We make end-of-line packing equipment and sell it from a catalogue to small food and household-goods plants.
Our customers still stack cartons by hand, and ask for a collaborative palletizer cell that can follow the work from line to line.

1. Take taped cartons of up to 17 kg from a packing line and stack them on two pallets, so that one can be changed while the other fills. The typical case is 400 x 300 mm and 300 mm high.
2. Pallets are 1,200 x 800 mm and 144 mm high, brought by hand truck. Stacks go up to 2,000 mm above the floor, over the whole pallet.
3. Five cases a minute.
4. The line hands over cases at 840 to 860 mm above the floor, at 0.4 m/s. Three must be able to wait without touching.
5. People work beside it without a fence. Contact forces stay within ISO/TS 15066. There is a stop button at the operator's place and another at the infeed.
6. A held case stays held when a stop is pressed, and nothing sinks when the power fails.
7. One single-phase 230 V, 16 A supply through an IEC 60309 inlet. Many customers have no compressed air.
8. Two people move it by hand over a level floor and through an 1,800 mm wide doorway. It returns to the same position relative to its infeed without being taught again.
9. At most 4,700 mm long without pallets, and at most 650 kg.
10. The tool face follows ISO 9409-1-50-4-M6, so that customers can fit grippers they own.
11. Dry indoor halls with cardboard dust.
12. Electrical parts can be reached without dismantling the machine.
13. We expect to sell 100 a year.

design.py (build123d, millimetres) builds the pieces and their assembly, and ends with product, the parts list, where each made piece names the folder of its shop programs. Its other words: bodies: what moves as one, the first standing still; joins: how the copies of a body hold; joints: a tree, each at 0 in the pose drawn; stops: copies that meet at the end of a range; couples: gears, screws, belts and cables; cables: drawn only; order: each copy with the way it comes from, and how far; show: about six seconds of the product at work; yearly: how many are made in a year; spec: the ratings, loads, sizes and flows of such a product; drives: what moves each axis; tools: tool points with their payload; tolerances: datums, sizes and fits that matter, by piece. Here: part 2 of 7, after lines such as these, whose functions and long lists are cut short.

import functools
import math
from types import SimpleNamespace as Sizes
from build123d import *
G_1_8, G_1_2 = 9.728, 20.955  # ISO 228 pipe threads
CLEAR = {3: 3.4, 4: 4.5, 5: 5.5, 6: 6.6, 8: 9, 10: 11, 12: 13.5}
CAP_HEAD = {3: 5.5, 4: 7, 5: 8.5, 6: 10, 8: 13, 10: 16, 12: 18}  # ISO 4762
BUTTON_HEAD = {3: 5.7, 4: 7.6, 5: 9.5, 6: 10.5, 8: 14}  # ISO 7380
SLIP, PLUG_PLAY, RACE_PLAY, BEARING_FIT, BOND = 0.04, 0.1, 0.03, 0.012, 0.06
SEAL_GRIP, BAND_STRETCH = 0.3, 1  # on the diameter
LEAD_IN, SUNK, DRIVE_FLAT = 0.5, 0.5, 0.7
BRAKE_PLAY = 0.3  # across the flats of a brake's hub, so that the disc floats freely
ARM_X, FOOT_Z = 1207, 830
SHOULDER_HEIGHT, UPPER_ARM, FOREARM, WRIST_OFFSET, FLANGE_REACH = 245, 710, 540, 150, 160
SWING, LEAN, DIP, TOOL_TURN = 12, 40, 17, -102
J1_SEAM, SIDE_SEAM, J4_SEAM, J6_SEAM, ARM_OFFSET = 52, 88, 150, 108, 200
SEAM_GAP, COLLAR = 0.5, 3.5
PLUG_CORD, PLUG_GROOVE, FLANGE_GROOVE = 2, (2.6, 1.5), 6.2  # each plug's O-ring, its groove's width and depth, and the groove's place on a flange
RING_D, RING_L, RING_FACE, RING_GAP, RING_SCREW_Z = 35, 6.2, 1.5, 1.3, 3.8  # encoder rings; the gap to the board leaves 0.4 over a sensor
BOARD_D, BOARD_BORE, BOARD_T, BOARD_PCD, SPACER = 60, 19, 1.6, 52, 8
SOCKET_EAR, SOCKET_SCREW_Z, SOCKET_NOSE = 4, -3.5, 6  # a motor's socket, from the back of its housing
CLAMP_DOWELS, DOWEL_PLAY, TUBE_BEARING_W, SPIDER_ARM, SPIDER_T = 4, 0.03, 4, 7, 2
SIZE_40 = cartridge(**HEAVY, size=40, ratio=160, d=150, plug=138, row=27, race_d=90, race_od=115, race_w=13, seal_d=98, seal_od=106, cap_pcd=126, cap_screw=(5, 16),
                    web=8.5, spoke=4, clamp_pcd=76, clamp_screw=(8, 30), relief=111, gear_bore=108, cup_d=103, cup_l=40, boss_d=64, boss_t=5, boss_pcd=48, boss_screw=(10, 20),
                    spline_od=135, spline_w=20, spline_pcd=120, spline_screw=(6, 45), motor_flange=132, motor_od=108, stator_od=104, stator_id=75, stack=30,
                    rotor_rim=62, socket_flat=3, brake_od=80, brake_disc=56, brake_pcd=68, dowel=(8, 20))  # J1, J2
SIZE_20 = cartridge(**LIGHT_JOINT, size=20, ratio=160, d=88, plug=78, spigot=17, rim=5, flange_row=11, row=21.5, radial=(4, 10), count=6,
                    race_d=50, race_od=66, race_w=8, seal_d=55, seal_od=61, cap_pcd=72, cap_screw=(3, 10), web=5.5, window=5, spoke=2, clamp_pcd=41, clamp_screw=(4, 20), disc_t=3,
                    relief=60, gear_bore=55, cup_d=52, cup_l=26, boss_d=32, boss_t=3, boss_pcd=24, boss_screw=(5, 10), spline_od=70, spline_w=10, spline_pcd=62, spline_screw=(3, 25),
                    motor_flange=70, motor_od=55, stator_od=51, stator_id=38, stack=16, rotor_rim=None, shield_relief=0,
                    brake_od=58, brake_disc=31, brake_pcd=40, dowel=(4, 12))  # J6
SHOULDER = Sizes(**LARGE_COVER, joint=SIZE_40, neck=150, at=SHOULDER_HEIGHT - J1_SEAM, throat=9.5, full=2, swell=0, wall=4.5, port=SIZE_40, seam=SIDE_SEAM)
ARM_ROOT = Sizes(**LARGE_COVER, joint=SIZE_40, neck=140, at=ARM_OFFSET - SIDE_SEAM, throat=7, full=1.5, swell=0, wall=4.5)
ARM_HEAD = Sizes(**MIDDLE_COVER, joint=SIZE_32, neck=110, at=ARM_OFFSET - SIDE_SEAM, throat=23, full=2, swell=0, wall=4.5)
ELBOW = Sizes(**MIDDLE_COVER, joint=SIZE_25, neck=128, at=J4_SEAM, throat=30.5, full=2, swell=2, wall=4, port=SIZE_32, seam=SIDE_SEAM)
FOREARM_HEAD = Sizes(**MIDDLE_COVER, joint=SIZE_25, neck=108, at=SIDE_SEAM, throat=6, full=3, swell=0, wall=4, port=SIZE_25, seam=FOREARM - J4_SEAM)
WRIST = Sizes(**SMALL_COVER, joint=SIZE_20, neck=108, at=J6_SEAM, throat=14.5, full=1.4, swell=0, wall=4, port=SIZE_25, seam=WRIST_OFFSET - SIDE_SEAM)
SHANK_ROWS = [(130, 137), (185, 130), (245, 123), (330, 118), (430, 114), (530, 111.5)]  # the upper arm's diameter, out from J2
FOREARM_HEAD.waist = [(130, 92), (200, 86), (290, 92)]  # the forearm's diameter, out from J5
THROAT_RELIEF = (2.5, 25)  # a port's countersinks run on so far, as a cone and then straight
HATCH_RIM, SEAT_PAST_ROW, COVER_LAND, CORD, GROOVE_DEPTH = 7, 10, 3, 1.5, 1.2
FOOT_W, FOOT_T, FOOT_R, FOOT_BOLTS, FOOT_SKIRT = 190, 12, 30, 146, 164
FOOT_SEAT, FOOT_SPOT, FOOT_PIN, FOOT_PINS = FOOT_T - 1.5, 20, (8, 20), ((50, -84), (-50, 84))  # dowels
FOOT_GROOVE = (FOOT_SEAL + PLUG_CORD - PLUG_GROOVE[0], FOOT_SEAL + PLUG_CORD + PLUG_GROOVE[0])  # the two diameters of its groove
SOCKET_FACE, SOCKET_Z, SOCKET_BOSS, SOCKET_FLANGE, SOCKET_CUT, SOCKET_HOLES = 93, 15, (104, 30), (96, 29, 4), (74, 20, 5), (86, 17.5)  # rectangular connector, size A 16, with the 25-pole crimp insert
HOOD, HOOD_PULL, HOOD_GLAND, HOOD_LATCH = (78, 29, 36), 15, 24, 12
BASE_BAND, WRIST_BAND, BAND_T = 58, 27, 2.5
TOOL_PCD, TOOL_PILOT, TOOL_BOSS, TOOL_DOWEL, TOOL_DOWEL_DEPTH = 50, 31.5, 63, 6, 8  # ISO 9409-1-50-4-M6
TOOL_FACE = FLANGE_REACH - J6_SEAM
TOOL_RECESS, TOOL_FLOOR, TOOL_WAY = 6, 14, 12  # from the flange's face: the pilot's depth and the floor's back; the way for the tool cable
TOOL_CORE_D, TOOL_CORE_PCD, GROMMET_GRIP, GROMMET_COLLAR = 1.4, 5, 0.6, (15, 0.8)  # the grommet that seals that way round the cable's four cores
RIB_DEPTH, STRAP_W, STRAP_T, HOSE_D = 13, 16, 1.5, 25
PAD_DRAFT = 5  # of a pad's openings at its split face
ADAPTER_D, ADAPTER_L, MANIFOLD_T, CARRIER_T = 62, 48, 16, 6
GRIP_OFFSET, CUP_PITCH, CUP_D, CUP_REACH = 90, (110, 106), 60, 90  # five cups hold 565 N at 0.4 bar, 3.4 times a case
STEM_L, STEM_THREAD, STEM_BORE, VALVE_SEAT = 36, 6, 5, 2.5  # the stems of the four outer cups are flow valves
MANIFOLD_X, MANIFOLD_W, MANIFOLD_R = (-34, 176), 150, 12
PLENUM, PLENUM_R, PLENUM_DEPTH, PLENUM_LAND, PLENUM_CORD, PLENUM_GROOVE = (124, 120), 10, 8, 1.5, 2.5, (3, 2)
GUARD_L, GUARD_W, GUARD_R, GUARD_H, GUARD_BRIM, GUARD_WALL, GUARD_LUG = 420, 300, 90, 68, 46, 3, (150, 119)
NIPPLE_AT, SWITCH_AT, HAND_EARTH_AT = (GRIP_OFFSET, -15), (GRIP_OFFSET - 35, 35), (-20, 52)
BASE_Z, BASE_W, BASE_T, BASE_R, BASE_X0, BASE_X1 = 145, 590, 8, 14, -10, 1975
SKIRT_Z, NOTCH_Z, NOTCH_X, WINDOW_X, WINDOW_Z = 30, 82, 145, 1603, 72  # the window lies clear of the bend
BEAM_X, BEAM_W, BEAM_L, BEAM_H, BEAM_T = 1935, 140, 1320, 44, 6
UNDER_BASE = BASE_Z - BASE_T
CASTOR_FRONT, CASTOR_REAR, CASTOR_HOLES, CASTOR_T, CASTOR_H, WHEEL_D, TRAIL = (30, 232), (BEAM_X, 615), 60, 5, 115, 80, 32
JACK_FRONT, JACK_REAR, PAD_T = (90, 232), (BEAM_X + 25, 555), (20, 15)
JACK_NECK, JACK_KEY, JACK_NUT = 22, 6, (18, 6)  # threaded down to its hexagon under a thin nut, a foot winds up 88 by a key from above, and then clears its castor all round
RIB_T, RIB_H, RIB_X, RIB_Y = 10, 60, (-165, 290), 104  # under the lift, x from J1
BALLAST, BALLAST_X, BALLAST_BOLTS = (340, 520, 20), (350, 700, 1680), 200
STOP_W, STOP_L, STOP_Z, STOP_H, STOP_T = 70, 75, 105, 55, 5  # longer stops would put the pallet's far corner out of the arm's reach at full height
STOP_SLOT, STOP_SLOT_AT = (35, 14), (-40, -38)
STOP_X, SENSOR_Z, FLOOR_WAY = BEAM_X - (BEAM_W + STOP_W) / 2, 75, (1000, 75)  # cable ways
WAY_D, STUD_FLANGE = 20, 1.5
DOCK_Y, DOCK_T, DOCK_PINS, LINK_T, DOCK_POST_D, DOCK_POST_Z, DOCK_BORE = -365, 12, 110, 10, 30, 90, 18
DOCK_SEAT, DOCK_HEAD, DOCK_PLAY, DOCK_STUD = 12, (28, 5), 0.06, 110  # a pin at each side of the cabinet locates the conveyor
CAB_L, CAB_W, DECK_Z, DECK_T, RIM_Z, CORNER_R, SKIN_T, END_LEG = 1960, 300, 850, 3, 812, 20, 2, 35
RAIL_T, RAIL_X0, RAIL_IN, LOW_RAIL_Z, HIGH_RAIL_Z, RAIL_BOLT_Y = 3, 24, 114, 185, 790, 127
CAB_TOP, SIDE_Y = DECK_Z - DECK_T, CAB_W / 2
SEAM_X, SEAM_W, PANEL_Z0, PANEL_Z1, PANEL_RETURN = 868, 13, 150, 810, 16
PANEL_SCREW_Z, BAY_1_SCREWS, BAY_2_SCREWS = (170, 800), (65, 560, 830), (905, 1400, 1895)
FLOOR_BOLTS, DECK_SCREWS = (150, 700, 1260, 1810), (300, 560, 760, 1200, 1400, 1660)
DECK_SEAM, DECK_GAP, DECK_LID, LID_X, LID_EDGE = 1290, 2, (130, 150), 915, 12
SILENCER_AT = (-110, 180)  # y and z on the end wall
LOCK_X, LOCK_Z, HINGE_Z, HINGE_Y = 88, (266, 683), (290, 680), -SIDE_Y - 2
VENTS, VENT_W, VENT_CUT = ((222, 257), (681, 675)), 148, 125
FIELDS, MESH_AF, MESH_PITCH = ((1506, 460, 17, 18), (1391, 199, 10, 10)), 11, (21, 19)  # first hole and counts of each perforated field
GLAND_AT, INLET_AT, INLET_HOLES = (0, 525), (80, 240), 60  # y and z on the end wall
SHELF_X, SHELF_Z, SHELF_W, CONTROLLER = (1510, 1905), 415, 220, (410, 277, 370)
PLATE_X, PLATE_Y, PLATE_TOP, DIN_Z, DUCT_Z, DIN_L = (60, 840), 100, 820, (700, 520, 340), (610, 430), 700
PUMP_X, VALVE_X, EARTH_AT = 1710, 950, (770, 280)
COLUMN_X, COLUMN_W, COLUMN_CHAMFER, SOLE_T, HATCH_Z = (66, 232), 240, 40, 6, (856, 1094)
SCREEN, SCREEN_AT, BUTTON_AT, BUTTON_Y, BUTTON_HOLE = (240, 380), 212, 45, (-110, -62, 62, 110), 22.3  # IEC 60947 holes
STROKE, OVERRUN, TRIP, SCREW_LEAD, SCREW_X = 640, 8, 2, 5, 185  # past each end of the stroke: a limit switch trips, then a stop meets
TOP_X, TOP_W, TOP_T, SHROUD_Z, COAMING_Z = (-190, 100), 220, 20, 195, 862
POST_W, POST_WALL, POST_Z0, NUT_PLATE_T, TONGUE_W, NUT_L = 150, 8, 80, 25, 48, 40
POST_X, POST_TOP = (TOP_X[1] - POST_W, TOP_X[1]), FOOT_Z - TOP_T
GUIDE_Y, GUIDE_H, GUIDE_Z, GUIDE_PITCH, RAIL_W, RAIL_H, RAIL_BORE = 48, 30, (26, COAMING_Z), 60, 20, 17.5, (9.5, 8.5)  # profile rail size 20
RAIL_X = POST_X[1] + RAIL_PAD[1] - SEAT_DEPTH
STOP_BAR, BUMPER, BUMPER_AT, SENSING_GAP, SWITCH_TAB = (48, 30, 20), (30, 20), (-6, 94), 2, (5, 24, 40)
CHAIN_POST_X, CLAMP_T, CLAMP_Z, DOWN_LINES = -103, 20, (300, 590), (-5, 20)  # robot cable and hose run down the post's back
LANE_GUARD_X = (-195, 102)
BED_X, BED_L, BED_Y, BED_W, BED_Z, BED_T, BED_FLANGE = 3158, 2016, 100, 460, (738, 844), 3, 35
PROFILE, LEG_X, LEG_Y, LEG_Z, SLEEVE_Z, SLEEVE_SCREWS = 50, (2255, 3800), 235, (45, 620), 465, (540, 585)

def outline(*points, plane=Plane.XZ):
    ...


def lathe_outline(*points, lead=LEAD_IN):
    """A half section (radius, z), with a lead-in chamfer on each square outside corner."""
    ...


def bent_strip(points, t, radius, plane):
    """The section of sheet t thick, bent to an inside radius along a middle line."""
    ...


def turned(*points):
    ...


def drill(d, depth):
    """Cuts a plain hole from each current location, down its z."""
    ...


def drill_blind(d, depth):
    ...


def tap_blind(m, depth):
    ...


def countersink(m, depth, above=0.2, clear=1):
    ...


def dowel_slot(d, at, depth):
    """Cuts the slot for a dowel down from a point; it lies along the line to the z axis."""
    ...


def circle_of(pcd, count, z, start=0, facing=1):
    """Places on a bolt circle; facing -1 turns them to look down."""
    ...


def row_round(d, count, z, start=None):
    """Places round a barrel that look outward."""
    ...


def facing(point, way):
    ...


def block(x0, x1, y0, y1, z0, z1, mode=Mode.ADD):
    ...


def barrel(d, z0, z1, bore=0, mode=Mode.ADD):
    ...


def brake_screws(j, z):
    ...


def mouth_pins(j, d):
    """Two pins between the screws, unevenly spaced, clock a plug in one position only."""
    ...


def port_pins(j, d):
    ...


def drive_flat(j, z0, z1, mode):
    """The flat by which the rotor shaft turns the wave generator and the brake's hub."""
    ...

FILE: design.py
def make_motor_plug(j):
    size, length, x = j.socket
    top = size + 0.5
    with BuildPart() as part:
        block(x, x + size, 4, length, 0.5, top)
        block(x + 1, x + size - 1, 4.2 - SOCKET_NOSE, 4, 1.5, top - 1)
        block(x + 1, x + 2.1, -SOCKET_NOSE, 4, 1.5, 2.6, mode=Mode.SUBTRACT)
        extrude(outline((length, top), (length, top + 1.5), (0, top + 1.5), (0, top + 0.7), (1.2, top + 0.1), (2, top + 0.1), (2, top + 0.7), (length - 2, top + 0.7), (length - 2, top),
                        plane=Plane.YZ.offset(x + size / 2)), 1.5, both=True)  # latch
    return part.part


def make_brake_body(j):
    """The counter plate, and behind the disc the armature, springs and coil."""
    room, m, eye = j.brake_disc / 2 + 1, j.brake_screw[0], 0.6 * j.brake_hub
    with BuildPart() as part:
        revolve(lathe_outline((eye, j.wall_1), (j.brake_od / 2, j.wall_1), (j.brake_od / 2, j.brake_1), (j.shaft_end / 2 + 1, j.brake_1), (j.shaft_end / 2 + 1, j.wall_1 + 6.3),
                              (room, j.wall_1 + 6.3), (room, j.wall_1 + 2), (eye, j.wall_1 + 2), lead=0.3), Axis.Z)
        with Locations(*brake_screws(j, j.brake_1)):
            drill(CLEAR[m], j.brake_l + 1)
            drill(CAP_HEAD[m] + 1, m + 1.5)
        with Locations(*circle_of(BOARD_PCD, 3, j.brake_1)):
            drill(3, 6)
    return part.part


def make_brake_disc(j):
    """It floats on the hub's hexagon, 0.1 clear of both faces while the brake is lifted."""
    with BuildPart() as part:
        with BuildSketch(Plane.XY.offset(j.wall_1 + 2.1)):
            Circle(j.brake_disc / 2)
            RegularPolygon((j.brake_hub + BRAKE_PLAY) / 2, 6, major_radius=False, mode=Mode.SUBTRACT)
        extrude(amount=4.1)
    return part.part


def make_brake_hub(j):
    """z = 0 is the brake's mounting face."""
    with BuildPart() as part:
        with BuildSketch(Plane.XY.offset(1)):
            RegularPolygon(j.brake_hub / 2, 6, major_radius=False)
            Circle(j.shaft_end / 2, mode=Mode.SUBTRACT)
        extrude(amount=5)
        drive_flat(j, 2.5, 6, Mode.ADD)
    return part.part


def ring_screw(seat):
    """Where the tip of an encoder ring's set screw bears, seat from the axis."""
    return facing((0, -seat, RING_SCREW_Z), (0, -1, 0))


def make_encoder_ring(shaft, eye=None):
    """Two tracks of 1.5 mm poles on the face (z = 0) of a steel carrier; their field dies out within 2 mm. With an eye, it stops on its shaft's end."""
    bore = (shaft + SLIP) / 2
    inside = [(bore, RING_FACE), (eye / 2, RING_FACE), (eye / 2, 0)] if eye else [(bore, 0)]
    with BuildPart() as part:
        revolve(lathe_outline((RING_D / 2, 0), (RING_D / 2, RING_L), (bore, RING_L), *inside, lead=0.3), Axis.Z)
        with Locations(ring_screw(RING_D / 2)):
            drill(3, RING_D / 2 - bore + 1)
    return part.part


def make_spacer(length):
    with BuildPart() as part:
        with BuildSketch():
            RegularPolygon(2.5, 6, major_radius=False, rotation=30)
        extrude(amount=length)
        barrel(3, -5, 0)
        with Locations((0, 0, length)):
            drill(3, 6)
    return part.part


# ================================================================ arm castings (z along the barrel from the seam, x along the branch)
def bend_ends(link):
    """Where the corner starts on the barrel and ends on the branch."""
    return link.at - link.neck / 2 - link.throat, link.joint.d / 2 + link.throat


def bend(link, wall=0):
    """The corner: the barrel's circle flows into the branch's, tangent to both."""
    (z0, x1), r, n = bend_ends(link), link.joint.d / 2 - wall, link.neck / 2 - wall
    sides = []
    for side in (1, -1):
        net = [[(r * c, r * s, z0), (r * c, (r + link.swell) * s, link.at - n * c), (r * c, (n + link.swell) * s, link.at - n * c), (x1, n * s, link.at - n * c)]
               for c, s in ((1, 0), (1, 2 * side), (-1, 2 * side), (-1, 0))]
        sides.append(Face.make_bezier_surface(net, [[w * v for v in (1, link.full, link.full, 1)] for w in (3, 1, 1, 3)]))
    edges = [e for face in sides for e in face.edges()]
    ends = [[e for e in edges if e.bounding_box().max.Z < z0 + 0.01], [e for e in edges if e.bounding_box().min.X > x1 - 0.01]]
    return Solid(Shell([*sides, *(Face(Wire(end)) for end in ends)]))


def hatch_plane(link):
    """The face that the heel cover sits on."""
    (z0, x1), share = bend_ends(link), 1 / (2 + 6 * link.full)
    heel = Vector(x1 * share - link.joint.d / 2 * (1 - share), 0, z0 * share + (link.at + link.neck / 2) * (1 - share))
    out = Vector(-1, 0, 1).normalized()
    return Plane(heel - out * link.crown, x_dir=(1, 0, 1), z_dir=out)


def beyond_hatch(link, offset=0):
    return hatch_plane(link).offset(offset) * turned((0, 0), (150, 0), (150, 60), (0, 60))


def port_place(link):
    return Plane((link.seam, 0, link.at), x_dir=(0, 0, 1), z_dir=(1, 0, 0)).location


def along_branch(link, *points):
    """A turned shape (radius, x) about the branch's axis."""
    return Plane((0, 0, link.at), x_dir=(0, 0, 1), z_dir=(1, 0, 0)) * turned(*points)


def link_skin(link, wall=0):
    """Barrel and corner, and the branch out to its port; with a wall, the room inside."""
    (z0, x1), j = bend_ends(link), link.joint
    with BuildPart() as part:
        add(bend(link, wall))
        barrel(j.d - 2 * wall, j.mouth, z0)
        if hasattr(link, "waist"):
            for x, d in [(x1, link.neck), *link.waist, (link.seam - link.port.spigot - 1, link.port.d)]:
                with BuildSketch(Plane((x, 0, link.at), x_dir=(0, 0, 1), z_dir=(1, 0, 0))):
                    Circle(d / 2 - wall)
            loft()
            add(along_branch(link, (0, x), (d / 2 - wall, x), (d / 2 - wall, link.seam - COLLAR), (0, link.seam - COLLAR)))
    return part.part


def link_outside(link):
    with BuildPart() as part:
        add(link_skin(link))
        add(beyond_hatch(link), mode=Mode.SUBTRACT)
    return part.part


def link_room(link, stock=0):
    """The cored room, with its openings; stock narrows the bores that are machined."""
    j, seat_end = link.joint, link.joint.row + SEAT_PAST_ROW
    with BuildPart() as part:
        add(link_skin(link, link.wall))
        add(beyond_hatch(link, -HATCH_RIM), mode=Mode.SUBTRACT)
        barrel(j.d + 20, 0, seat_end, bore=j.plug - 2 * stock, mode=Mode.SUBTRACT)
        if hasattr(link, "port"):
            bore, far, seat = link.port.plug / 2 - stock, link.port.d / 2 + 3, link.seam - link.port.spigot
            add(along_branch(link, (bore, seat), (far, seat), (far, link.seam), (bore, link.seam)), mode=Mode.SUBTRACT)
        with Locations(hatch_plane(link).location):
            barrel(link.hatch - 2 * stock, -HATCH_RIM - 1, 1)
    return part.part


def cover_lugs(link):
    return [hatch_plane(link).location * Pos(0, side * link.lugs, 0) for side in (1, -1)]


def mouth_screws(j):
    return row_round(j.d - 2 * SUNK, j.count, j.row)


def port_screws(j):
    return row_round(j.d - 2 * SUNK, j.count, -j.flange_row)


def cord_groove(link):
    """The two diameters of the O-ring's groove round a hatch."""
    return link.hatch + 4.6, link.hatch + 9


def machine_link(link, at=Location()):
    """Lead-ins, screw and pin holes, cover threads and seal groove of one corner."""
    j = link.joint
    with Locations(at):
        add(turned((0, j.mouth - 1), (j.plug / 2 + 1 + LEAD_IN, j.mouth - 1), (j.plug / 2 - 1, j.mouth + 1 + LEAD_IN), (0, j.mouth + 1 + LEAD_IN)), mode=Mode.SUBTRACT)
    with Locations(*(at * p for p in mouth_screws(j))):
        countersink(j.radial[0], 7, above=1.5)
    with Locations(*(at * p for p in mouth_pins(j, j.d))):
        drill(j.radial[0], 7)
    with Locations(*(at * p for p in cover_lugs(link))):
        drill(link.screw, HATCH_RIM + 1)
    with Locations(at * hatch_plane(link).location):
        bore, outside = cord_groove(link)
        barrel(outside, -GROOVE_DEPTH, 1, bore=bore, mode=Mode.SUBTRACT)
    if hasattr(link, "port"):
        machine_port(link.port, port_place(link))


def machine_port(j, at):
    with Locations(at):
        add(turned((0, 1 - COLLAR), (j.plug / 2 + 1 + LEAD_IN, 1 - COLLAR), (j.plug / 2 - 1, -COLLAR - 1 - LEAD_IN), (0, -COLLAR - 1 - LEAD_IN)), mode=Mode.SUBTRACT)
    with Locations(*(at * p for p in port_screws(j))):
        countersink(j.radial[0], 7, *THROAT_RELIEF)
    with Locations(*(at * p for p in port_pins(j, j.d + 4))):
        drill(j.radial[0], 9)


def make_link(link):
    with BuildPart() as part:
        add(link_outside(link))
        add(link_room(link), mode=Mode.SUBTRACT)
        machine_link(link)
    return part.part


def make_shoulder():
    return make_link(SHOULDER)


def make_elbow():
    return make_link(ELBOW)


def make_forearm():
    return make_link(FOREARM_HEAD)


def make_wrist():
    return make_link(WRIST)


HEAD_PLACE = Pos(UPPER_ARM, 0, 0) * Rot(0, 0, 180)
SHANK_0, SHANK_1 = bend_ends(ARM_ROOT)[1], UPPER_ARM - bend_ends(ARM_HEAD)[1]


def shank(wall=0):
    with BuildPart() as part:
        for x, d in [(SHANK_0, ARM_ROOT.neck), *SHANK_ROWS, (SHANK_1, ARM_HEAD.neck)]:
            with BuildSketch(Plane((x, 0, ARM_ROOT.at), x_dir=(0, 0, 1), z_dir=(1, 0, 0))):
                Circle(d / 2 - wall)
        loft()
    return part.part


def upper_arm_room(stock=0):
    with BuildPart() as part:
        add([link_room(ARM_ROOT, stock), shank(ARM_ROOT.wall), HEAD_PLACE * link_room(ARM_HEAD, stock)])
    return part.part


def make_upper_arm():
    with BuildPart() as part:
        add([link_outside(ARM_ROOT), shank(), HEAD_PLACE * link_outside(ARM_HEAD)])
        add(upper_arm_room(), mode=Mode.SUBTRACT)
        machine_link(ARM_ROOT)
        machine_link(ARM_HEAD, HEAD_PLACE)
    return part.part


def make_heel_cover(link):
    """The heel's crown, built on its seat."""
    with BuildPart() as part:
        add(hatch_plane(link).to_local_coords(bend(link)))
        split(bisect_by=Plane.XY, keep=Keep.TOP)
        with Locations((0, link.lugs, COVER_LAND), (0, -link.lugs, COVER_LAND)):
            drill(CLEAR[link.screw], COVER_LAND + 1)
            barrel(BUTTON_HEAD[link.screw] + 1, 0, link.crown, mode=Mode.SUBTRACT)
    return part.part


def foot_outside(below=0, above=0, draft=0):
    """Plate and skirt, drafted from the floor; below and above are machining stock."""
    top = J1_SEAM - COLLAR
    with BuildPart() as part:
        with BuildSketch(Plane.XY.offset(-below)):
            RectangleRounded(FOOT_W + below * 0.07, FOOT_W + below * 0.07, FOOT_R)
        extrude(amount=FOOT_T + below, taper=2)
        revolve(outline((0, 1), (FOOT_SKIRT / 2 + 4, 1), (FOOT_SKIRT / 2 + 4, FOOT_T - 1), (FOOT_SKIRT / 2 - 2, FOOT_T + 5), (SIZE_40.d / 2 + draft, top - 18),
                        (SIZE_40.d / 2 - draft, top + above), (0, top + above)), Axis.Z)
        with BuildSketch(Plane.XY.offset(-below)):
            with Locations((22 - SOCKET_FACE, 0)):
                RectangleRounded(50 + below * 0.07, SOCKET_BOSS[0] + below * 0.07, 3)  # the socket's boss
        extrude(amount=SOCKET_BOSS[1] + below, taper=2)
    return part.part


def foot_bolts(z):
    return [Pos(x * FOOT_BOLTS / 2, y * FOOT_BOLTS / 2, z) for x in (1, -1) for y in (1, -1)]


SOCKET_PLANE = Plane((-SOCKET_FACE, 0, SOCKET_Z), x_dir=(0, -1, 0), z_dir=(-1, 0, 0))
SOCKET_SCREWS = [(x * SOCKET_HOLES[0] / 2, y * SOCKET_HOLES[1] / 2) for x in (1, -1) for y in (1, -1)]


def make_foot():
    with BuildPart() as part:
        add(foot_outside())
        barrel(SIZE_40.plug, -1, J1_SEAM, mode=Mode.SUBTRACT)
        barrel(FOOT_GROOVE[1], -1, PLUG_GROOVE[1], bore=FOOT_GROOVE[0], mode=Mode.SUBTRACT)
        machine_port(SIZE_40, Pos(0, 0, J1_SEAM))
        with Locations(*foot_bolts(FOOT_SEAT)):
            drill(CLEAR[10], FOOT_T)
            barrel(FOOT_SPOT, 0, 3, mode=Mode.SUBTRACT)
        with Locations((*FOOT_PINS[0], FOOT_T)):
            drill(FOOT_PIN[0] + DOWEL_PLAY, FOOT_T + 1)
        dowel_slot(FOOT_PIN[0], (*FOOT_PINS[1], FOOT_T), FOOT_T)
        block(-FOOT_W, -SOCKET_FACE, -FOOT_W, FOOT_W, -1, J1_SEAM, mode=Mode.SUBTRACT)
        with BuildSketch(SOCKET_PLANE):
            RectangleRounded(*SOCKET_CUT)
        extrude(amount=-SOCKET_FACE / 2, mode=Mode.SUBTRACT)
        with Locations(*(SOCKET_PLANE.location * Pos(p) for p in SOCKET_SCREWS)):
            tap_blind(3, 8)
    return part.part


def make_band(j, length):
    """An elastic ring, stretched over the cartridge's screws."""
    with BuildPart() as part:
        barrel(j.d - BAND_STRETCH + 2 * BAND_T, j.mouth, j.mouth + length, bore=j.d - BAND_STRETCH)
    return part.part


def make_tool_flange():
    j, recess, floor = SIZE_20, TOOL_RECESS - TOOL_FACE, TOOL_FLOOR - TOOL_FACE
    with BuildPart() as part:
        revolve(lathe_outline((TOOL_WAY / 2, recess), (TOOL_PILOT / 2, recess), (TOOL_PILOT / 2, -TOOL_FACE), (TOOL_BOSS / 2, -TOOL_FACE), (TOOL_BOSS / 2, -TOOL_FACE + 8),
                              (j.d / 2, -TOOL_FACE + 8), (j.d / 2, -COLLAR), (j.plug / 2, -COLLAR), (j.plug / 2, floor), (TOOL_WAY / 2, floor)), Axis.Z)
        with Locations(*port_screws(j)):
            countersink(j.radial[0], 7, above=1.5)
        with Locations(*port_pins(j, j.d)):
            drill(j.radial[0], 7)
        with Locations(*circle_of(TOOL_PCD, 4, -TOOL_FACE, 45, facing=-1)):
            drill(6, 15)
        with Locations(*circle_of(TOOL_PCD, 1, -TOOL_FACE, facing=-1)):
            drill_blind(TOOL_DOWEL, TOOL_DOWEL_DEPTH)
    return part.part


def make_tool_grommet():
    """Its collar lies in the pilot's recess, where the gripper's adapter keeps it in; z = 0 is the flange's face."""
    r, (collar, t) = (TOOL_WAY + GROMMET_GRIP) / 2, GROMMET_COLLAR
    with BuildPart() as part:
        revolve(lathe_outline((0, TOOL_RECESS - t), (collar / 2, TOOL_RECESS - t), (collar / 2, TOOL_RECESS), (r, TOOL_RECESS), (r, TOOL_FLOOR), (0, TOOL_FLOOR)), Axis.Z)
        with Locations(*circle_of(TOOL_CORE_PCD, 4, TOOL_FLOOR)):
            drill(TOOL_CORE_D, TOOL_FLOOR)
    return part.part


def make_base_socket():
    """z = 0 is the foot's face; the wired insert goes in through the window."""
    (length, width, t), (cut_l, cut_w, cut_r) = SOCKET_FLANGE, SOCKET_CUT
    with BuildPart() as part:
        with BuildSketch():
            RectangleRounded(length, width, 3)
        extrude(amount=t)
        with BuildSketch(Plane.XY.offset(-14)):
            RectangleRounded(cut_l - 0.6, cut_w - 0.6, cut_r)
        extrude(amount=14 + t + HOOD_PULL)
        with Locations(*((x, y, t) for x, y in SOCKET_SCREWS)):
            drill(CLEAR[3], t + 1)
        for side in (1, -1):  # the spring latches
            arm = [(0.1, 0), (0.9, 0), (0.9, HOOD_LATCH + 3), (0.1, HOOD_LATCH + 3), (-0.5, HOOD_LATCH + 0.5), (-0.5, HOOD_LATCH), (0.1, HOOD_LATCH)]
            extrude(outline(*((side * (HOOD[0] / 2 + x), t + z) for x, z in arm)), 4, both=True)
    return part.part


def make_robot_plug():
    """The hood over the base socket; its cable leaves along -y."""
    (length, width, depth), t = HOOD, SOCKET_FLANGE[2]
    with BuildPart() as part:
        with BuildSketch(Plane.XY.offset(t)):
            RectangleRounded(length, width, 5)
        extrude(amount=depth)
        with BuildSketch(Plane.XY.offset(t)):
            RectangleRounded(SOCKET_CUT[0] - 0.6, SOCKET_CUT[1] - 0.6, SOCKET_CUT[2])
        extrude(amount=HOOD_PULL, mode=Mode.SUBTRACT)
        for side in (1, -1):
            block(side * (length / 2 - 0.7), side * length, -4.5, 4.5, t + HOOD_LATCH - 0.1, t + HOOD_LATCH + 3.5, mode=Mode.SUBTRACT)
        with Locations(facing((0, -width / 2, HOOD_GLAND), (0, -1, 0))):
            barrel(20, 0, 10)
    return part.part


# ================================================================ pads and hose holders
def pad_axis(pad):
    """A pad's own frame in its link: on the barrel, or on the port and reaching back from it."""
    return port_place(pad.link) * Rot(180, 0, 0) if pad.on_port else Location()


def pad_drum(pad):
    root, first = pad.od / 2 - RIB_DEPTH, pad.z0 + STRAP_W + 6
    pitch = (pad.z1 - 22 - first) / pad.ribs
    with BuildPart() as part:
        with BuildSketch(Plane.XZ):
            with BuildLine():
                Polyline((pad.eye / 2, pad.z1), (0, pad.z1 + 2), (0, pad.z0 - 2), (root, pad.z0 + 2), (root, first))
                for k in range(pad.ribs):
                    ThreePointArc((root, first + k * pitch), (pad.od / 2, first + (k + 0.5) * pitch), (root, first + (k + 1) * pitch))
                ThreePointArc((root, pad.z1 - 22), ((root + pad.eye / 2) / 2 + 2, pad.z1 - 6.5), (pad.eye / 2, pad.z1))
            make_face()
        revolve(axis=Axis.Z)
    return pad_axis(pad) * part.part


def pad_opening(*ends):
    """A round opening between two ends (diameter, z), whose flanks run straight into the split at y = 0, so that the mould shuts on a slope."""
    cos, sin = math.cos(math.radians(PAD_DRAFT)), math.sin(math.radians(PAD_DRAFT))
    with BuildPart() as part:
        for d, z in ends:
            with BuildSketch(Plane.XY.offset(z)):
                with BuildLine():
                    for r in both(d / 2):
                        Polyline((r * cos, -r * sin), (r / cos, 0), (r * cos, r * sin))
                        ThreePointArc((r * cos, r * sin), (0, r), (-r * cos, r * sin))
                make_face()
        loft(ruled=True)
    return part.part


def pad_room(pad):
    """The room for the link. Its three openings run on past the drum, and are the prints of the mould's core."""
    link, (z0, x1) = pad.link, bend_ends(pad.link)
    with BuildPart() as part:
        add(bend(link))
        add(pad_opening(*((link.joint.d + 6 * pad.on_port, z) for z in (-20, z0))))
        with Locations(Plane((0, 0, link.at), x_dir=(0, 0, 1), z_dir=(1, 0, 0)).location):
            add(pad_opening((link.neck + 8 * (not pad.on_port), x1), (link.neck + 18 * (not pad.on_port), 150)))
        with Locations(pad_axis(pad)):
            add(pad_opening(*((pad.eye - 2, z) for z in (SIDE_SEAM if pad.on_port else link.at, pad.z1 + 30))))
    return part.part


def make_pad(pad, side):
    with BuildPart() as part:
        add(pad_drum(pad))
        add(pad_room(pad), mode=Mode.SUBTRACT)
        split(bisect_by=Plane((0, 0, 0), z_dir=(0, side, 0)))
    return part.part


def make_pad_strap(pad):
    root = pad.od - 2 * RIB_DEPTH
    with BuildPart() as part:
        barrel(root + 2 * STRAP_T, pad.z0 + 3, pad.z0 + 3 + STRAP_W, bore=root - 0.4)
    return part.part


def make_hose_holder(d, reach, swivel):
    """A lined strap round a link of diameter d, with an eye for the hose that swivels on its post."""
    with BuildPart() as part:
        barrel(d + 6, -5, 5, bore=d)
        block(d / 2 + 1, reach - HOSE_D / 2 - 4, -9, 9, -9, 9)
        with Locations(Pos(reach, 0, 0) * Rot(swivel, 0, 0)):
            barrel(HOSE_D + 18, -11, 11, bore=HOSE_D + 5)
    return part.part


# ================================================================ gripper
CUPS = [(GRIP_OFFSET + x * CUP_PITCH[0] / 2, y * CUP_PITCH[1] / 2) for x, y in ((1, 1), (1, -1), (-1, 1), (-1, -1), (0, 0))]  # the middle one
PLENUM_SCREWS = [(x, y * (MANIFOLD_W / 2 - 6.5)) for x in (-20, 40, 100, 160) for y in (1, -1)]
GUARD_SCREWS = [(GRIP_OFFSET + x * a, y * b) for a, b in ((GUARD_LUG[0] - 95, GUARD_LUG[1]), (GUARD_LUG[0] + 27, GUARD_LUG[1] - 65)) for x in (1, -1) for y in (1, -1)]

def make_gripper_adapter():
    pilot = (TOOL_PILOT - SLIP) / 2
    with BuildPart() as part:
        revolve(lathe_outline((6, 5), (pilot, 5), (pilot, 0), (ADAPTER_D / 2, 0), (ADAPTER_D / 2, -ADAPTER_L), (17, -ADAPTER_L), (17, -6), (6, -6)), Axis.Z)
        with Locations(*circle_of(TOOL_PCD, 4, 0, 45)):
            drill(CLEAR[6], ADAPTER_L + 1)
        dowel_slot(TOOL_DOWEL, (TOOL_PCD / 2, 0, 0), TOOL_DOWEL_DEPTH)
        with Locations(*row_round(ADAPTER_D, 1, 9 - ADAPTER_L, 90)):
            drill(8, ADAPTER_D / 2 - 15)  # tool cable
    return part.part


def manifold_face():
    with BuildSketch() as sketch:
        with Locations((sum(MANIFOLD_X) / 2, 0)):
            RectangleRounded(MANIFOLD_X[1] - MANIFOLD_X[0], MANIFOLD_W, MANIFOLD_R)
    return sketch.sketch


def plenum_face(more=0):
    with BuildSketch() as sketch:
        with Locations((GRIP_OFFSET, 0)):
            RectangleRounded(PLENUM[0] + 2 * more, PLENUM[1] + 2 * more, PLENUM_R + more)
    return sketch.sketch


def make_manifold():
    with BuildPart() as part:
        extrude(manifold_face(), MANIFOLD_T)
        extrude(plenum_face(), PLENUM_DEPTH, mode=Mode.SUBTRACT)
        extrude(plenum_face(PLENUM_LAND + PLENUM_GROOVE[0]) - plenum_face(PLENUM_LAND), PLENUM_GROOVE[1], mode=Mode.SUBTRACT)
        with Locations(*circle_of(TOOL_PCD, 4, MANIFOLD_T, 45)):
            drill(CLEAR[6], MANIFOLD_T + 1)
        with Locations(*((x, y, MANIFOLD_T) for x, y in PLENUM_SCREWS)):
            drill(CLEAR[4], MANIFOLD_T + 1)
        for at, d in ((NIPPLE_AT, G_1_2), (SWITCH_AT, G_1_8)):
            with Locations((*at, MANIFOLD_T)):
                drill(d, MANIFOLD_T - PLENUM_DEPTH + 1)
        with Locations((*HAND_EARTH_AT, MANIFOLD_T)):
            tap_blind(3, 7)
    return part.part


def make_plenum_seal():
    """An O-ring as it lies in the manifold's groove."""
    line = plenum_face(PLENUM_LAND + PLENUM_GROOVE[0] / 2).wire()
    with BuildPart() as part:
        with BuildSketch(line ^ 0):
            Circle(PLENUM_CORD / 2)
        sweep(path=line)
    return part.part


def make_cup_carrier():
    with BuildPart() as part:
        with BuildSketch():
            add(manifold_face())
            for x, y in GUARD_SCREWS:
                across = abs(y) == GUARD_LUG[1]
                with Locations((x, y / 2) if across else ((x + GRIP_OFFSET) / 2, y)):
                    SlotCenterToCenter(abs(y) if across else abs(x - GRIP_OFFSET), 16, rotation=90 * across)
        extrude(amount=-CARRIER_T)
        with Locations(*circle_of(TOOL_PCD, 4, 0, 45)):
            drill(CLEAR[6], CARRIER_T + 1)
        with Locations(*PLENUM_SCREWS, *GUARD_SCREWS):
            drill(4, CARRIER_T + 1)
        with Locations(*CUPS):
            drill(G_1_8, CARRIER_T + 1)
    return part.part


def make_guard():
    """Half of the ribbed bumper round the cups; z = 0 is the underside of its brim."""
    brim, rows = 4, ((0, 9), (-9, 2), (-16, 0), (16 - GUARD_H, 0), (9 - GUARD_H, 2), (-GUARD_H, 8))
    with BuildPart() as part:
        for wall, mode in ((0, Mode.ADD), (GUARD_WALL, Mode.SUBTRACT)):
            for z, inset in rows:
                with BuildSketch(Plane.XY.offset(0 if wall and z == 0 else brim + z)):
                    step = wall + (6 if wall and z == 0 else inset)
                    RectangleRounded(GUARD_L - 2 * step, GUARD_W - 2 * step, GUARD_R - step)
            loft(ruled=True, mode=mode)
        with BuildSketch():
            RectangleRounded(GUARD_L - 2 * GUARD_BRIM, GUARD_W - 2 * GUARD_BRIM, GUARD_R - GUARD_BRIM + 20)
        extrude(amount=brim, mode=Mode.SUBTRACT)
        for side in (1, -1):
            for angle in range(0, 91, 18):
                with Locations(Pos(GUARD_L / 2 - GUARD_R, side * (GUARD_W / 2 - GUARD_R), brim) * Rot(0, 0, side * angle)):
                    add(guard_rib())
        split(bisect_by=Plane.YZ.offset(0.5))
        with Locations(*((x - GRIP_OFFSET, y, brim) for x, y in GUARD_SCREWS if x > GRIP_OFFSET)):
            drill(CLEAR[4], brim + 1)
    return part.part


def guard_rib():
    with BuildPart() as part:
        extrude(outline((GUARD_R - 1.5, -14), (GUARD_R + 3, -21), (GUARD_R + 3, 21 - GUARD_H), (GUARD_R - 1.5, 14 - GUARD_H)), 4, both=True)
    return part.part


def make_cup_stem(seat):
    """G1/8 at both ends. In a flow valve, the draught of an uncovered cup lifts a ball against the seat; the ball is not drawn"""
    with BuildPart() as part:
        revolve(outline((seat / 2, CARRIER_T), (G_1_8 / 2, CARRIER_T), (G_1_8 / 2, 0), (9, 0), (9, -12), (7, -12), (7, -STEM_L), (seat / 2, -STEM_L)), Axis.Z)
        barrel(STEM_BORE, -STEM_L, 0, mode=Mode.SUBTRACT)
        barrel(G_1_8, -STEM_L, STEM_THREAD + 1 - STEM_L, mode=Mode.SUBTRACT)
    return part.part


def make_cup():
    r, bore, top = CUP_D / 2, STEM_BORE / 2, STEM_THREAD - STEM_L
    return turned((bore, top), (G_1_8 / 2, top), (G_1_8 / 2, -STEM_L), (7, -STEM_L), (7, -46), (14, -48), (22, -56), (14, -63), (22, -71), (14, -78), (r, 1 - CUP_REACH), (r, -CUP_REACH),
                  (r - 3, -CUP_REACH), (11, -79), (11, -51), (bore, -49))


def make_hose_elbow(d=HOSE_D):
    """Screws into a G1/2 port; the hose leaves along x."""
    with BuildPart() as part:
        barrel(G_1_2, -8, 0)
        barrel(d, 0, d + 4)
        with Locations(facing((0, 0, d / 2 + 3), (1, 0, 0))):
            barrel(d - 2, 0, 28)
            barrel(15, 0, 28, mode=Mode.SUBTRACT)
        barrel(14, -8, d / 2 + 12, mode=Mode.SUBTRACT)
    return part.part


def make_vacuum_switch():
    with BuildPart() as part:
        barrel(G_1_8, -6, 0)
        barrel(18, 0, 24)
    return part.part


FOOT_AT = Pos(ARM_X, 0, FOOT_Z)
OUT_1 = FOOT_AT * Pos(0, 0, J1_SEAM)
AT_1 = OUT_1 * Rot(0, 0, SWING - 90)
OUT_2 = AT_1 * port_place(SHOULDER)
AT_2 = OUT_2 * Rot(0, 0, -LEAN)
AT_3 = AT_2 * HEAD_PLACE
OUT_3 = AT_3 * Rot(0, 0, LEAN - DIP - 90)
AT_4 = OUT_3 * port_place(ELBOW).inverse()
OUT_4 = AT_4 * Rot(0, 0, 180)
AT_5 = OUT_4 * port_place(FOREARM_HEAD).inverse()
OUT_5 = AT_5 * Rot(0, 0, 90 - DIP)
AT_6 = OUT_5 * port_place(WRIST).inverse()
OUT_6 = AT_6 * Rot(0, 0, TOOL_TURN)


# ================================================================ chassis
def grid(xs, ys, z=0):
    return [(x, y, z) for x in xs for y in ys]


def both(v):
    return (v, -v)


def about(middle, span):
    return (middle - span / 2, middle + span / 2)


def castor_holes(x, y, z):
    return grid(about(x, CASTOR_HOLES), about(y, CASTOR_HOLES), z)


BALLAST_HOLES = [(x, 0) for middle in BALLAST_X for x in about(middle, BALLAST_BOLTS)]
SHELF_HOLES = [(x, y) for x in (SHELF_X[0] - 22, SHELF_X[1] + 22) for y in both(80)]
PLATE_HOLES = [(x, PLATE_Y - 24) for x in (PLATE_X[0] + 50, sum(PLATE_X) / 2, PLATE_X[1] - 50)]
PUMP_HOLES = [(x, y) for x in about(PUMP_X, 200) for y in both(92)]
VALVE_HOLES = [(VALVE_X, y) for y in both(70)]
FRONT_JACK, REAR_JACK = (Vector(jack) - Vector(castor) for jack, castor in ((JACK_FRONT, CASTOR_FRONT), (JACK_REAR, CASTOR_REAR)))


def make_chassis():
    side, top = (BASE_W - BASE_T) / 2, BASE_Z - BASE_T / 2
    flat = BASE_W / 2 - BASE_T - BASE_R
    with BuildPart() as part:
        extrude(bent_strip([(-side, SKIRT_Z), (-side, top), (side, top), (side, SKIRT_Z)], BASE_T, BASE_R, Plane.YZ.offset(BASE_X0)), BEAM_X - BEAM_W / 2 - BASE_X0, dir=(1, 0, 0))
        block(BEAM_X - BEAM_W, BASE_X1, -flat + BASE_T, flat - BASE_T, UNDER_BASE, BASE_Z)
        with BuildSketch(Plane.XZ):
            with Locations((BASE_X0, 0)):
                RectangleRounded(2 * (NOTCH_X - BASE_X0), 2 * NOTCH_Z, 15)
            with Locations((WINDOW_X, WINDOW_Z)):
                SlotOverall(70, 20)
            with Locations((STOP_X, SENSOR_Z)):
                Circle(WAY_D / 2)
        extrude(amount=BASE_W, both=True, mode=Mode.SUBTRACT)
        with BuildSketch(Plane.XY.offset(BASE_Z)):
            with Locations((ARM_X + (POST_X[0] + RAIL_X + RAIL_H) / 2, 0)):
                RectangleRounded(RAIL_X + RAIL_H - POST_X[0] + 8, POST_W + 8, 8)  # the lift's column dips through
            with Locations((ARM_X + SCREW_X - 35, 0)):
                RectangleRounded(140, TONGUE_W + 18, 8)
            with Locations(*BALLAST_HOLES):
                Circle(CLEAR[12] / 2)
            with Locations(*((JACK_FRONT[0], y) for y in both(JACK_FRONT[1])), FLOOR_WAY):
                Circle(WAY_D / 2)
        extrude(amount=-BASE_T, mode=Mode.SUBTRACT)
        with Locations(*grid(FLOOR_BOLTS, both(RAIL_BOLT_Y), BASE_Z), *((x, y, BASE_Z) for x, y in SHELF_HOLES + PLATE_HOLES + PUMP_HOLES + VALVE_HOLES)):
            drill(6, BASE_T + 1)
        with Locations((ARM_X + BUMPER_AT[0], BUMPER_AT[1], BASE_Z)):
            drill(8, BASE_T + 1)
    return part.part


def make_cross_rib():
    y, corner = BASE_W / 2 - BASE_T, BASE_R + 1
    with BuildPart() as part:
        extrude(outline((-y, -RIB_H), (y, -RIB_H), (y, -corner), (y - corner, 0), (corner - y, 0), (-y, -corner), plane=Plane.YZ), RIB_T, dir=(1, 0, 0))
    return part.part


def make_long_rib():
    with BuildPart() as part:
        block(RIB_X[0] + RIB_T, RIB_X[1], 0, RIB_T, -RIB_H, 0)
    return part.part


def make_cross_beam():
    side, top, low = (BEAM_W - BEAM_T) / 2, -BEAM_T / 2, -BEAM_H
    with BuildPart() as part:
        extrude(bent_strip([(-side, low), (-side, top), (side, top), (side, low)], BEAM_T, 1.5 * BEAM_T, Plane.XZ), BEAM_L / 2, both=True)
        with Locations(*grid([0], (*about(DOCK_Y, DOCK_PINS), *about(-DOCK_Y, DOCK_PINS)))):
            drill(CLEAR[8], BEAM_T + 1)
        with Locations(*grid([REAR_JACK.X], both(JACK_REAR[1]))):
            drill(WAY_D, BEAM_T + 1)
        with Locations(*grid([0], both(DOCK_Y))):
            drill(DOCK_BORE + 1, BEAM_T + 1)
    return part.part


def make_castor_pad(jack, t):
    """Carries the threads of a castor and of the levelling foot beside it."""
    xs, ys = ((min(-40, v - 18), max(40, v + 18)) for v in (jack.X, jack.Y))
    with BuildPart() as part:
        with BuildSketch():
            with Locations((sum(xs) / 2, sum(ys) / 2)):
                RectangleRounded(xs[1] - xs[0], ys[1] - ys[0], 8)
        extrude(amount=t / 2, both=True)
        with Locations(*castor_holes(0, 0, t / 2)):
            drill(8, t + 1)
        with Locations((jack.X, jack.Y, t / 2)):
            drill(12, t + 1)
    return part.part


def make_grommet(hole, wall, bore):
    """z = 0 is the face that its flange lies on."""
    r = hole / 2
    return turned((bore / 2, 2), (r + 3, 2), (r + 3, 0), (r, 0), (r, -wall), (r + 0.8, -wall), (r - 0.5, -wall - 3), (bore / 2, -wall - 3))


def make_ballast():
    with BuildPart() as part:
        with BuildSketch():
            RectangleRounded(*BALLAST[:2], 15)
        extrude(amount=-BALLAST[2])
        with Locations(*grid(about(0, BALLAST_BOLTS), [0])):
            drill(12, BALLAST[2] + 1)
    return part.part


def make_pallet_stop():
    side, top = (STOP_W - STOP_T) / 2, -STOP_T / 2
    with BuildPart() as part:
        extrude(bent_strip([(-side, -STOP_H), (-side, top), (side, top), (side, -STOP_H)], STOP_T, 5, Plane.XZ), STOP_L, dir=(0, -1, 0))
        with Locations(*grid(both(12), [15 - STOP_L])):
            drill(5, STOP_T + 1)
        with BuildSketch(Plane.YZ):
            with Locations(STOP_SLOT_AT):
                SlotOverall(*STOP_SLOT)
        extrude(amount=STOP_W, both=True, mode=Mode.SUBTRACT)
    return part.part


def make_pallet_sensor():
    with BuildPart() as part:
        with BuildSketch(Plane.XZ.offset(STOP_L)):
            with Locations((0, -18)):
                RectangleRounded(56, 46, 8)
        extrude(amount=62)
        block(-20, 20, -STOP_L - 5, 26 - STOP_L, 0, 4)
        with Locations(*grid(both(12), [15 - STOP_L], 4)):
            drill(CLEAR[5], 5)
    return part.part


def make_castor_plate():
    """The top plate, with the pedal of the total lock along x."""
    with BuildPart() as part:
        with BuildSketch():
            RectangleRounded(80, 80, 9)
        extrude(amount=-CASTOR_T)
        with Locations(*castor_holes(0, 0, 0)):
            drill(CLEAR[8], CASTOR_T + 1)
        barrel(64, -14, -CASTOR_T)
        extrude(outline((28, -8), (62, -12), (88, -58), (116, -66), (116, -70), (85, -62), (59, -16), (28, -12)), 17, both=True)
    return part.part


def make_castor_fork():
    """Yoke and axle, trailing along x."""
    axle = WHEEL_D / 2 - CASTOR_H
    with BuildPart() as part:
        extrude(outline((-28, -14), (30, -14), (TRAIL + 16, axle), (TRAIL + 8, axle - 13), (TRAIL - 10, axle - 12), (-28, -34)), 22, both=True)
        block(-40, 90, -18, 18, -24, -CASTOR_H, mode=Mode.SUBTRACT)
        with Locations(facing((TRAIL, 0, axle), (0, 1, 0))):
            barrel(12, -22.5, 22.5)
    return part.part


def make_castor_wheel():
    r = WHEEL_D / 2
    return turned((6.05, -17.8), (13, -17.8), (13, -8), (r - 14, -8), (r - 12, -16), (r - 3, -16), (r, -10), (r, 10), (r - 3, 16), (r - 12, 16), (r - 14, 8), (13, 8), (13, 17.8), (6.05, 17.8))


def make_levelling_foot(m, d, height, key=0):
    with BuildPart() as part:
        add(turned((0, 0), (d / 2, 0), (d / 2, 6), (m, 15), (m / 2, 17), (m / 2, height), (0, height)))
        with BuildSketch(Plane.XY.offset(15)):
            RegularPolygon(0.8 * m, 6, major_radius=False)
        extrude(amount=JACK_NECK - 15)
        if key:
            with BuildSketch(Plane.XY.offset(height)):
                RegularPolygon(key / 2, 6, major_radius=False)
            extrude(amount=-key, mode=Mode.SUBTRACT)
    return part.part


DOCK_POSTS = [Vector(0, y) for y in both(DOCK_Y)]
DOCK_LEGS = [Vector(LEG_X[0] - BEAM_X, BED_Y + y) for y in both(-LEG_Y)]
DOCK_TOP = UNDER_BASE + 2 * DOCK_T


def make_dock_link():  # one plate under both of the conveyor's first legs and both dock posts
    with BuildPart() as part:
        with BuildSketch():
            for start, end in (DOCK_POSTS, *zip(DOCK_POSTS, DOCK_LEGS)):
                SlotCenterPoint((start + end) / 2, end, PROFILE)
        extrude(amount=-LINK_T)
        with Locations(*DOCK_LEGS):
            drill(CLEAR[8], LINK_T + 1)
    return part.part


def make_dock_post():  # reamed after welding, in the same jig as the sleeves
    r, drilled, core = DOCK_BORE / 2, DOCK_BORE / 2 - 0.25, 5
    with BuildPart() as part:
        barrel(DOCK_POST_D, LEG_Z[0], DOCK_POST_Z, bore=2 * core)
        with Locations((0, 0, DOCK_POST_Z)):
            add(turned((0, 1), (r, 1), (r, -DOCK_SEAT), (drilled, -DOCK_SEAT), (0, -DOCK_SEAT - 0.6 * drilled)), mode=Mode.SUBTRACT)
    return part.part


def make_dock_pin():  # drops through the sleeve into the post, and the lever's stud passes through it; z = 0 is under its head
    r, bore, tip = (DOCK_BORE - DOCK_PLAY) / 2, 6, DOCK_POST_Z - DOCK_SEAT + 1 - DOCK_TOP
    with BuildPart() as part:
        revolve(lathe_outline((bore, tip), (r - 1.5, tip), (r, tip + 3), (r, 0), (DOCK_HEAD[0] / 2, 0), (DOCK_HEAD[0] / 2, DOCK_HEAD[1]), (bore, DOCK_HEAD[1])), Axis.Z)
    return part.part


def make_dock_sleeve():  # reaches below the beam's flanges, so that the post slides in from the side
    with BuildPart() as part:
        barrel(DOCK_POST_D, DOCK_POST_Z, UNDER_BASE - BEAM_T, bore=DOCK_BORE)
    return part.part


def make_dock_plate(length, width, x, y):
    with BuildPart() as part:
        with BuildSketch():
            with Locations((x, y)):
                RectangleRounded(length, width, 30)
            Circle(DOCK_BORE / 2 + 1, mode=Mode.SUBTRACT)
            with Locations(*grid([0], about(0, DOCK_PINS))):
                Circle(CLEAR[8] / 2, mode=Mode.SUBTRACT)
        extrude(amount=DOCK_T)
    return part.part


def make_dock_lever():
    with BuildPart() as part:
        add(turned((0, -DOCK_STUD), (5, -DOCK_STUD), (5, 0), (12, 0), (12, 22), (9, 28), (0, 28)))
        extrude(outline((-16, 14), (50, 14), (54, 28), (-16, 28)), 11, both=True)
    return part.part


# ================================================================ cabinet (the near side's pieces, in place)
def mirrored_x(xs):
    return sorted({*xs, *(CAB_L - x for x in xs)})


def side_holes(xs, zs, y=-SIDE_Y):
    return [facing((x, y, z), (0, -1, 0)) for x in xs for z in zs]


def make_end_wall(glands=False):
    y, x = SIDE_Y - SKIN_T / 2, SKIN_T / 2
    with BuildPart() as part:
        extrude(bent_strip([(END_LEG, -y), (x, -y), (x, y), (END_LEG, y)], SKIN_T, CORNER_R, Plane.XY.offset(BASE_Z)), CAB_TOP - BASE_Z, dir=(0, 0, 1))
        if glands:
            with BuildSketch(Plane.YZ):  # M32 gland and mains inlet
                with Locations((-GLAND_AT[0], GLAND_AT[1])):
                    Circle(16.25)
                with Locations((-INLET_AT[0], INLET_AT[1])):
                    Circle(23)
                    with GridLocations(INLET_HOLES, INLET_HOLES, 2, 2):
                        Circle(CLEAR[5] / 2)
                with Locations((-SILENCER_AT[0], SILENCER_AT[1])):
                    Circle(BUTTON_HOLE / 2)
            extrude(amount=SKIN_T, mode=Mode.SUBTRACT)
    return part.part


def make_rail(top):
    """The angle along the floor, or the one under the deck."""
    web = SKIN_T + RAIL_T / 2 - SIDE_Y
    edge, level = (HIGH_RAIL_Z, CAB_TOP - RAIL_T / 2) if top else (LOW_RAIL_Z, BASE_Z + RAIL_T / 2)
    with BuildPart() as part:
        extrude(bent_strip([(web, edge), (web, level), (-RAIL_IN, level)], RAIL_T, RAIL_T, Plane.YZ.offset(RAIL_X0)), CAB_L - 2 * RAIL_X0, dir=(1, 0, 0))
        with Locations(*grid(DECK_SCREWS if top else FLOOR_BOLTS, [-RAIL_BOLT_Y], level + RAIL_T / 2)):
            drill(CLEAR[6], RAIL_T + 1)
        with Locations(*side_holes(mirrored_x(BAY_1_SCREWS + BAY_2_SCREWS), [PANEL_SCREW_Z[top]], SKIN_T - SIDE_Y)):
            drill(CLEAR[5], RAIL_T + 1)
    return part.part


DIVIDER_X, DIVIDER_Y = SEAM_X - 16, SIDE_Y - PANEL_RETURN - 2


def make_divider():
    x, y = DIVIDER_X, DIVIDER_Y - SKIN_T / 2
    with BuildPart() as part:
        extrude(bent_strip([(x + 36, -y), (x, -y), (x, y), (x + 36, y)], SKIN_T, SKIN_T, Plane.XY.offset(BASE_Z + RAIL_T)), CAB_TOP - BASE_Z - 2 * RAIL_T, dir=(0, 0, 1))
        with BuildSketch(Plane.YZ.offset(x)):
            with Locations((0, 300), (0, 600)):
                RectangleRounded(170, 200, 25)
        extrude(amount=SKIN_T, both=True, mode=Mode.SUBTRACT)
    return part.part


def make_lane_guard():
    """Stands between the rails, and keeps the cables along the cabinet's side from the lift's shroud"""
    x0, x1 = LANE_GUARD_X
    with BuildPart() as part:
        with BuildSketch(Plane.XZ):
            with Locations(((x0 + x1) / 2, (BASE_Z + CAB_TOP) / 2)):
                Rectangle(x1 - x0, CAB_TOP - BASE_Z - 2 * RAIL_T)
            with Locations((CHAIN_POST_X + 25, BASE_Z)):
                RectangleRounded(60, 2 * (SHROUD_Z - BASE_Z), 15, mode=Mode.SUBTRACT)
        extrude(amount=SKIN_T / 2, both=True)
    return part.part


PANEL_FLANGE_Z = (LOW_RAIL_Z + 5, HIGH_RAIL_Z - 5)
BAY_1, BAY_2 = (END_LEG + 3, SEAM_X - SEAM_W / 2), (SEAM_X + SEAM_W / 2, CAB_L - END_LEG - 3)


def panel(x0, x1, left_flange=PANEL_FLANGE_Z, holes=()):
    """A flat panel that lies on the rails, with a stiffening return down each side."""
    y, back, bend = SKIN_T / 2 - SIDE_Y, PANEL_RETURN - SIDE_Y, 2 * SKIN_T
    edge = Wire.make_polygon([(x0 + bend, PANEL_Z0), (x1 - bend, PANEL_Z0), (x1 - bend, PANEL_Z1), (x0 + bend, PANEL_Z1)])
    with BuildPart() as returns:
        for x, way, (z0, z1) in ((x0, 1, left_flange), (x1, -1, PANEL_FLANGE_Z)):
            middle = x + way * SKIN_T / 2
            extrude(bent_strip([(middle, back), (middle, y), (x + way * 10, y)], SKIN_T, SKIN_T, Plane.XY.offset(z0)), z1 - z0, dir=(0, 0, 1))
    with BuildPart() as part:
        add(returns.part)
        extrude(Plane.XZ.offset(SIDE_Y) * Face(edge, holes), SKIN_T, dir=(0, 1, 0))
    return part.part


def panel_screw_holes(xs):
    return [Pos(x, z) * Wire.make_circle(CLEAR[5] / 2) for x in xs for z in PANEL_SCREW_Z]


def make_door():
    with BuildPart() as part:
        add(panel(*BAY_1, left_flange=(LOCK_Z[0] + 60, LOCK_Z[1] - 60)))
        with BuildSketch(Plane.XZ.offset(SIDE_Y)):
            with Locations(*VENTS):
                Rectangle(VENT_CUT, VENT_CUT)
            with Locations(*((LOCK_X, z) for z in LOCK_Z)):
                Circle(BUTTON_HOLE / 2)
        extrude(amount=-SKIN_T, mode=Mode.SUBTRACT)
    return part.part


def mesh_holes():
    return [(x + MESH_PITCH[0] * (i + k % 2 / 2), z + MESH_PITCH[1] * k) for x, z, columns, rows in FIELDS for k in range(rows) for i in range(columns)]


def make_perforated_panel():
    hexagon = [(MESH_AF / math.sqrt(3) * math.cos(k * math.pi / 3), MESH_AF / math.sqrt(3) * math.sin(k * math.pi / 3)) for k in range(6)]
    mesh = [Wire.make_polygon([(x + u, z + v) for u, v in hexagon]) for x, z in mesh_holes()]
    return panel(*BAY_2, holes=panel_screw_holes(BAY_2_SCREWS) + mesh)


def make_rear_panel(bay, screws):
    return panel(CAB_L - bay[1], CAB_L - bay[0], holes=panel_screw_holes([CAB_L - x for x in screws]))


DECK_Y, DECK_END, RIM_R = SIDE_Y + 2 + DECK_T, 60, CORNER_R + SKIN_T + 2
CONSOLE_BOLTS = grid((COLUMN_X[0] + 55, COLUMN_X[1] - 25), both(85))
CONSOLE_WAY = (sum(COLUMN_X) / 2 + 10, 0)
LID_SCREWS = grid(about(LID_X, DECK_LID[0] - 2 * LID_EDGE), about(0, DECK_LID[1] - 2 * LID_EDGE), DECK_Z)
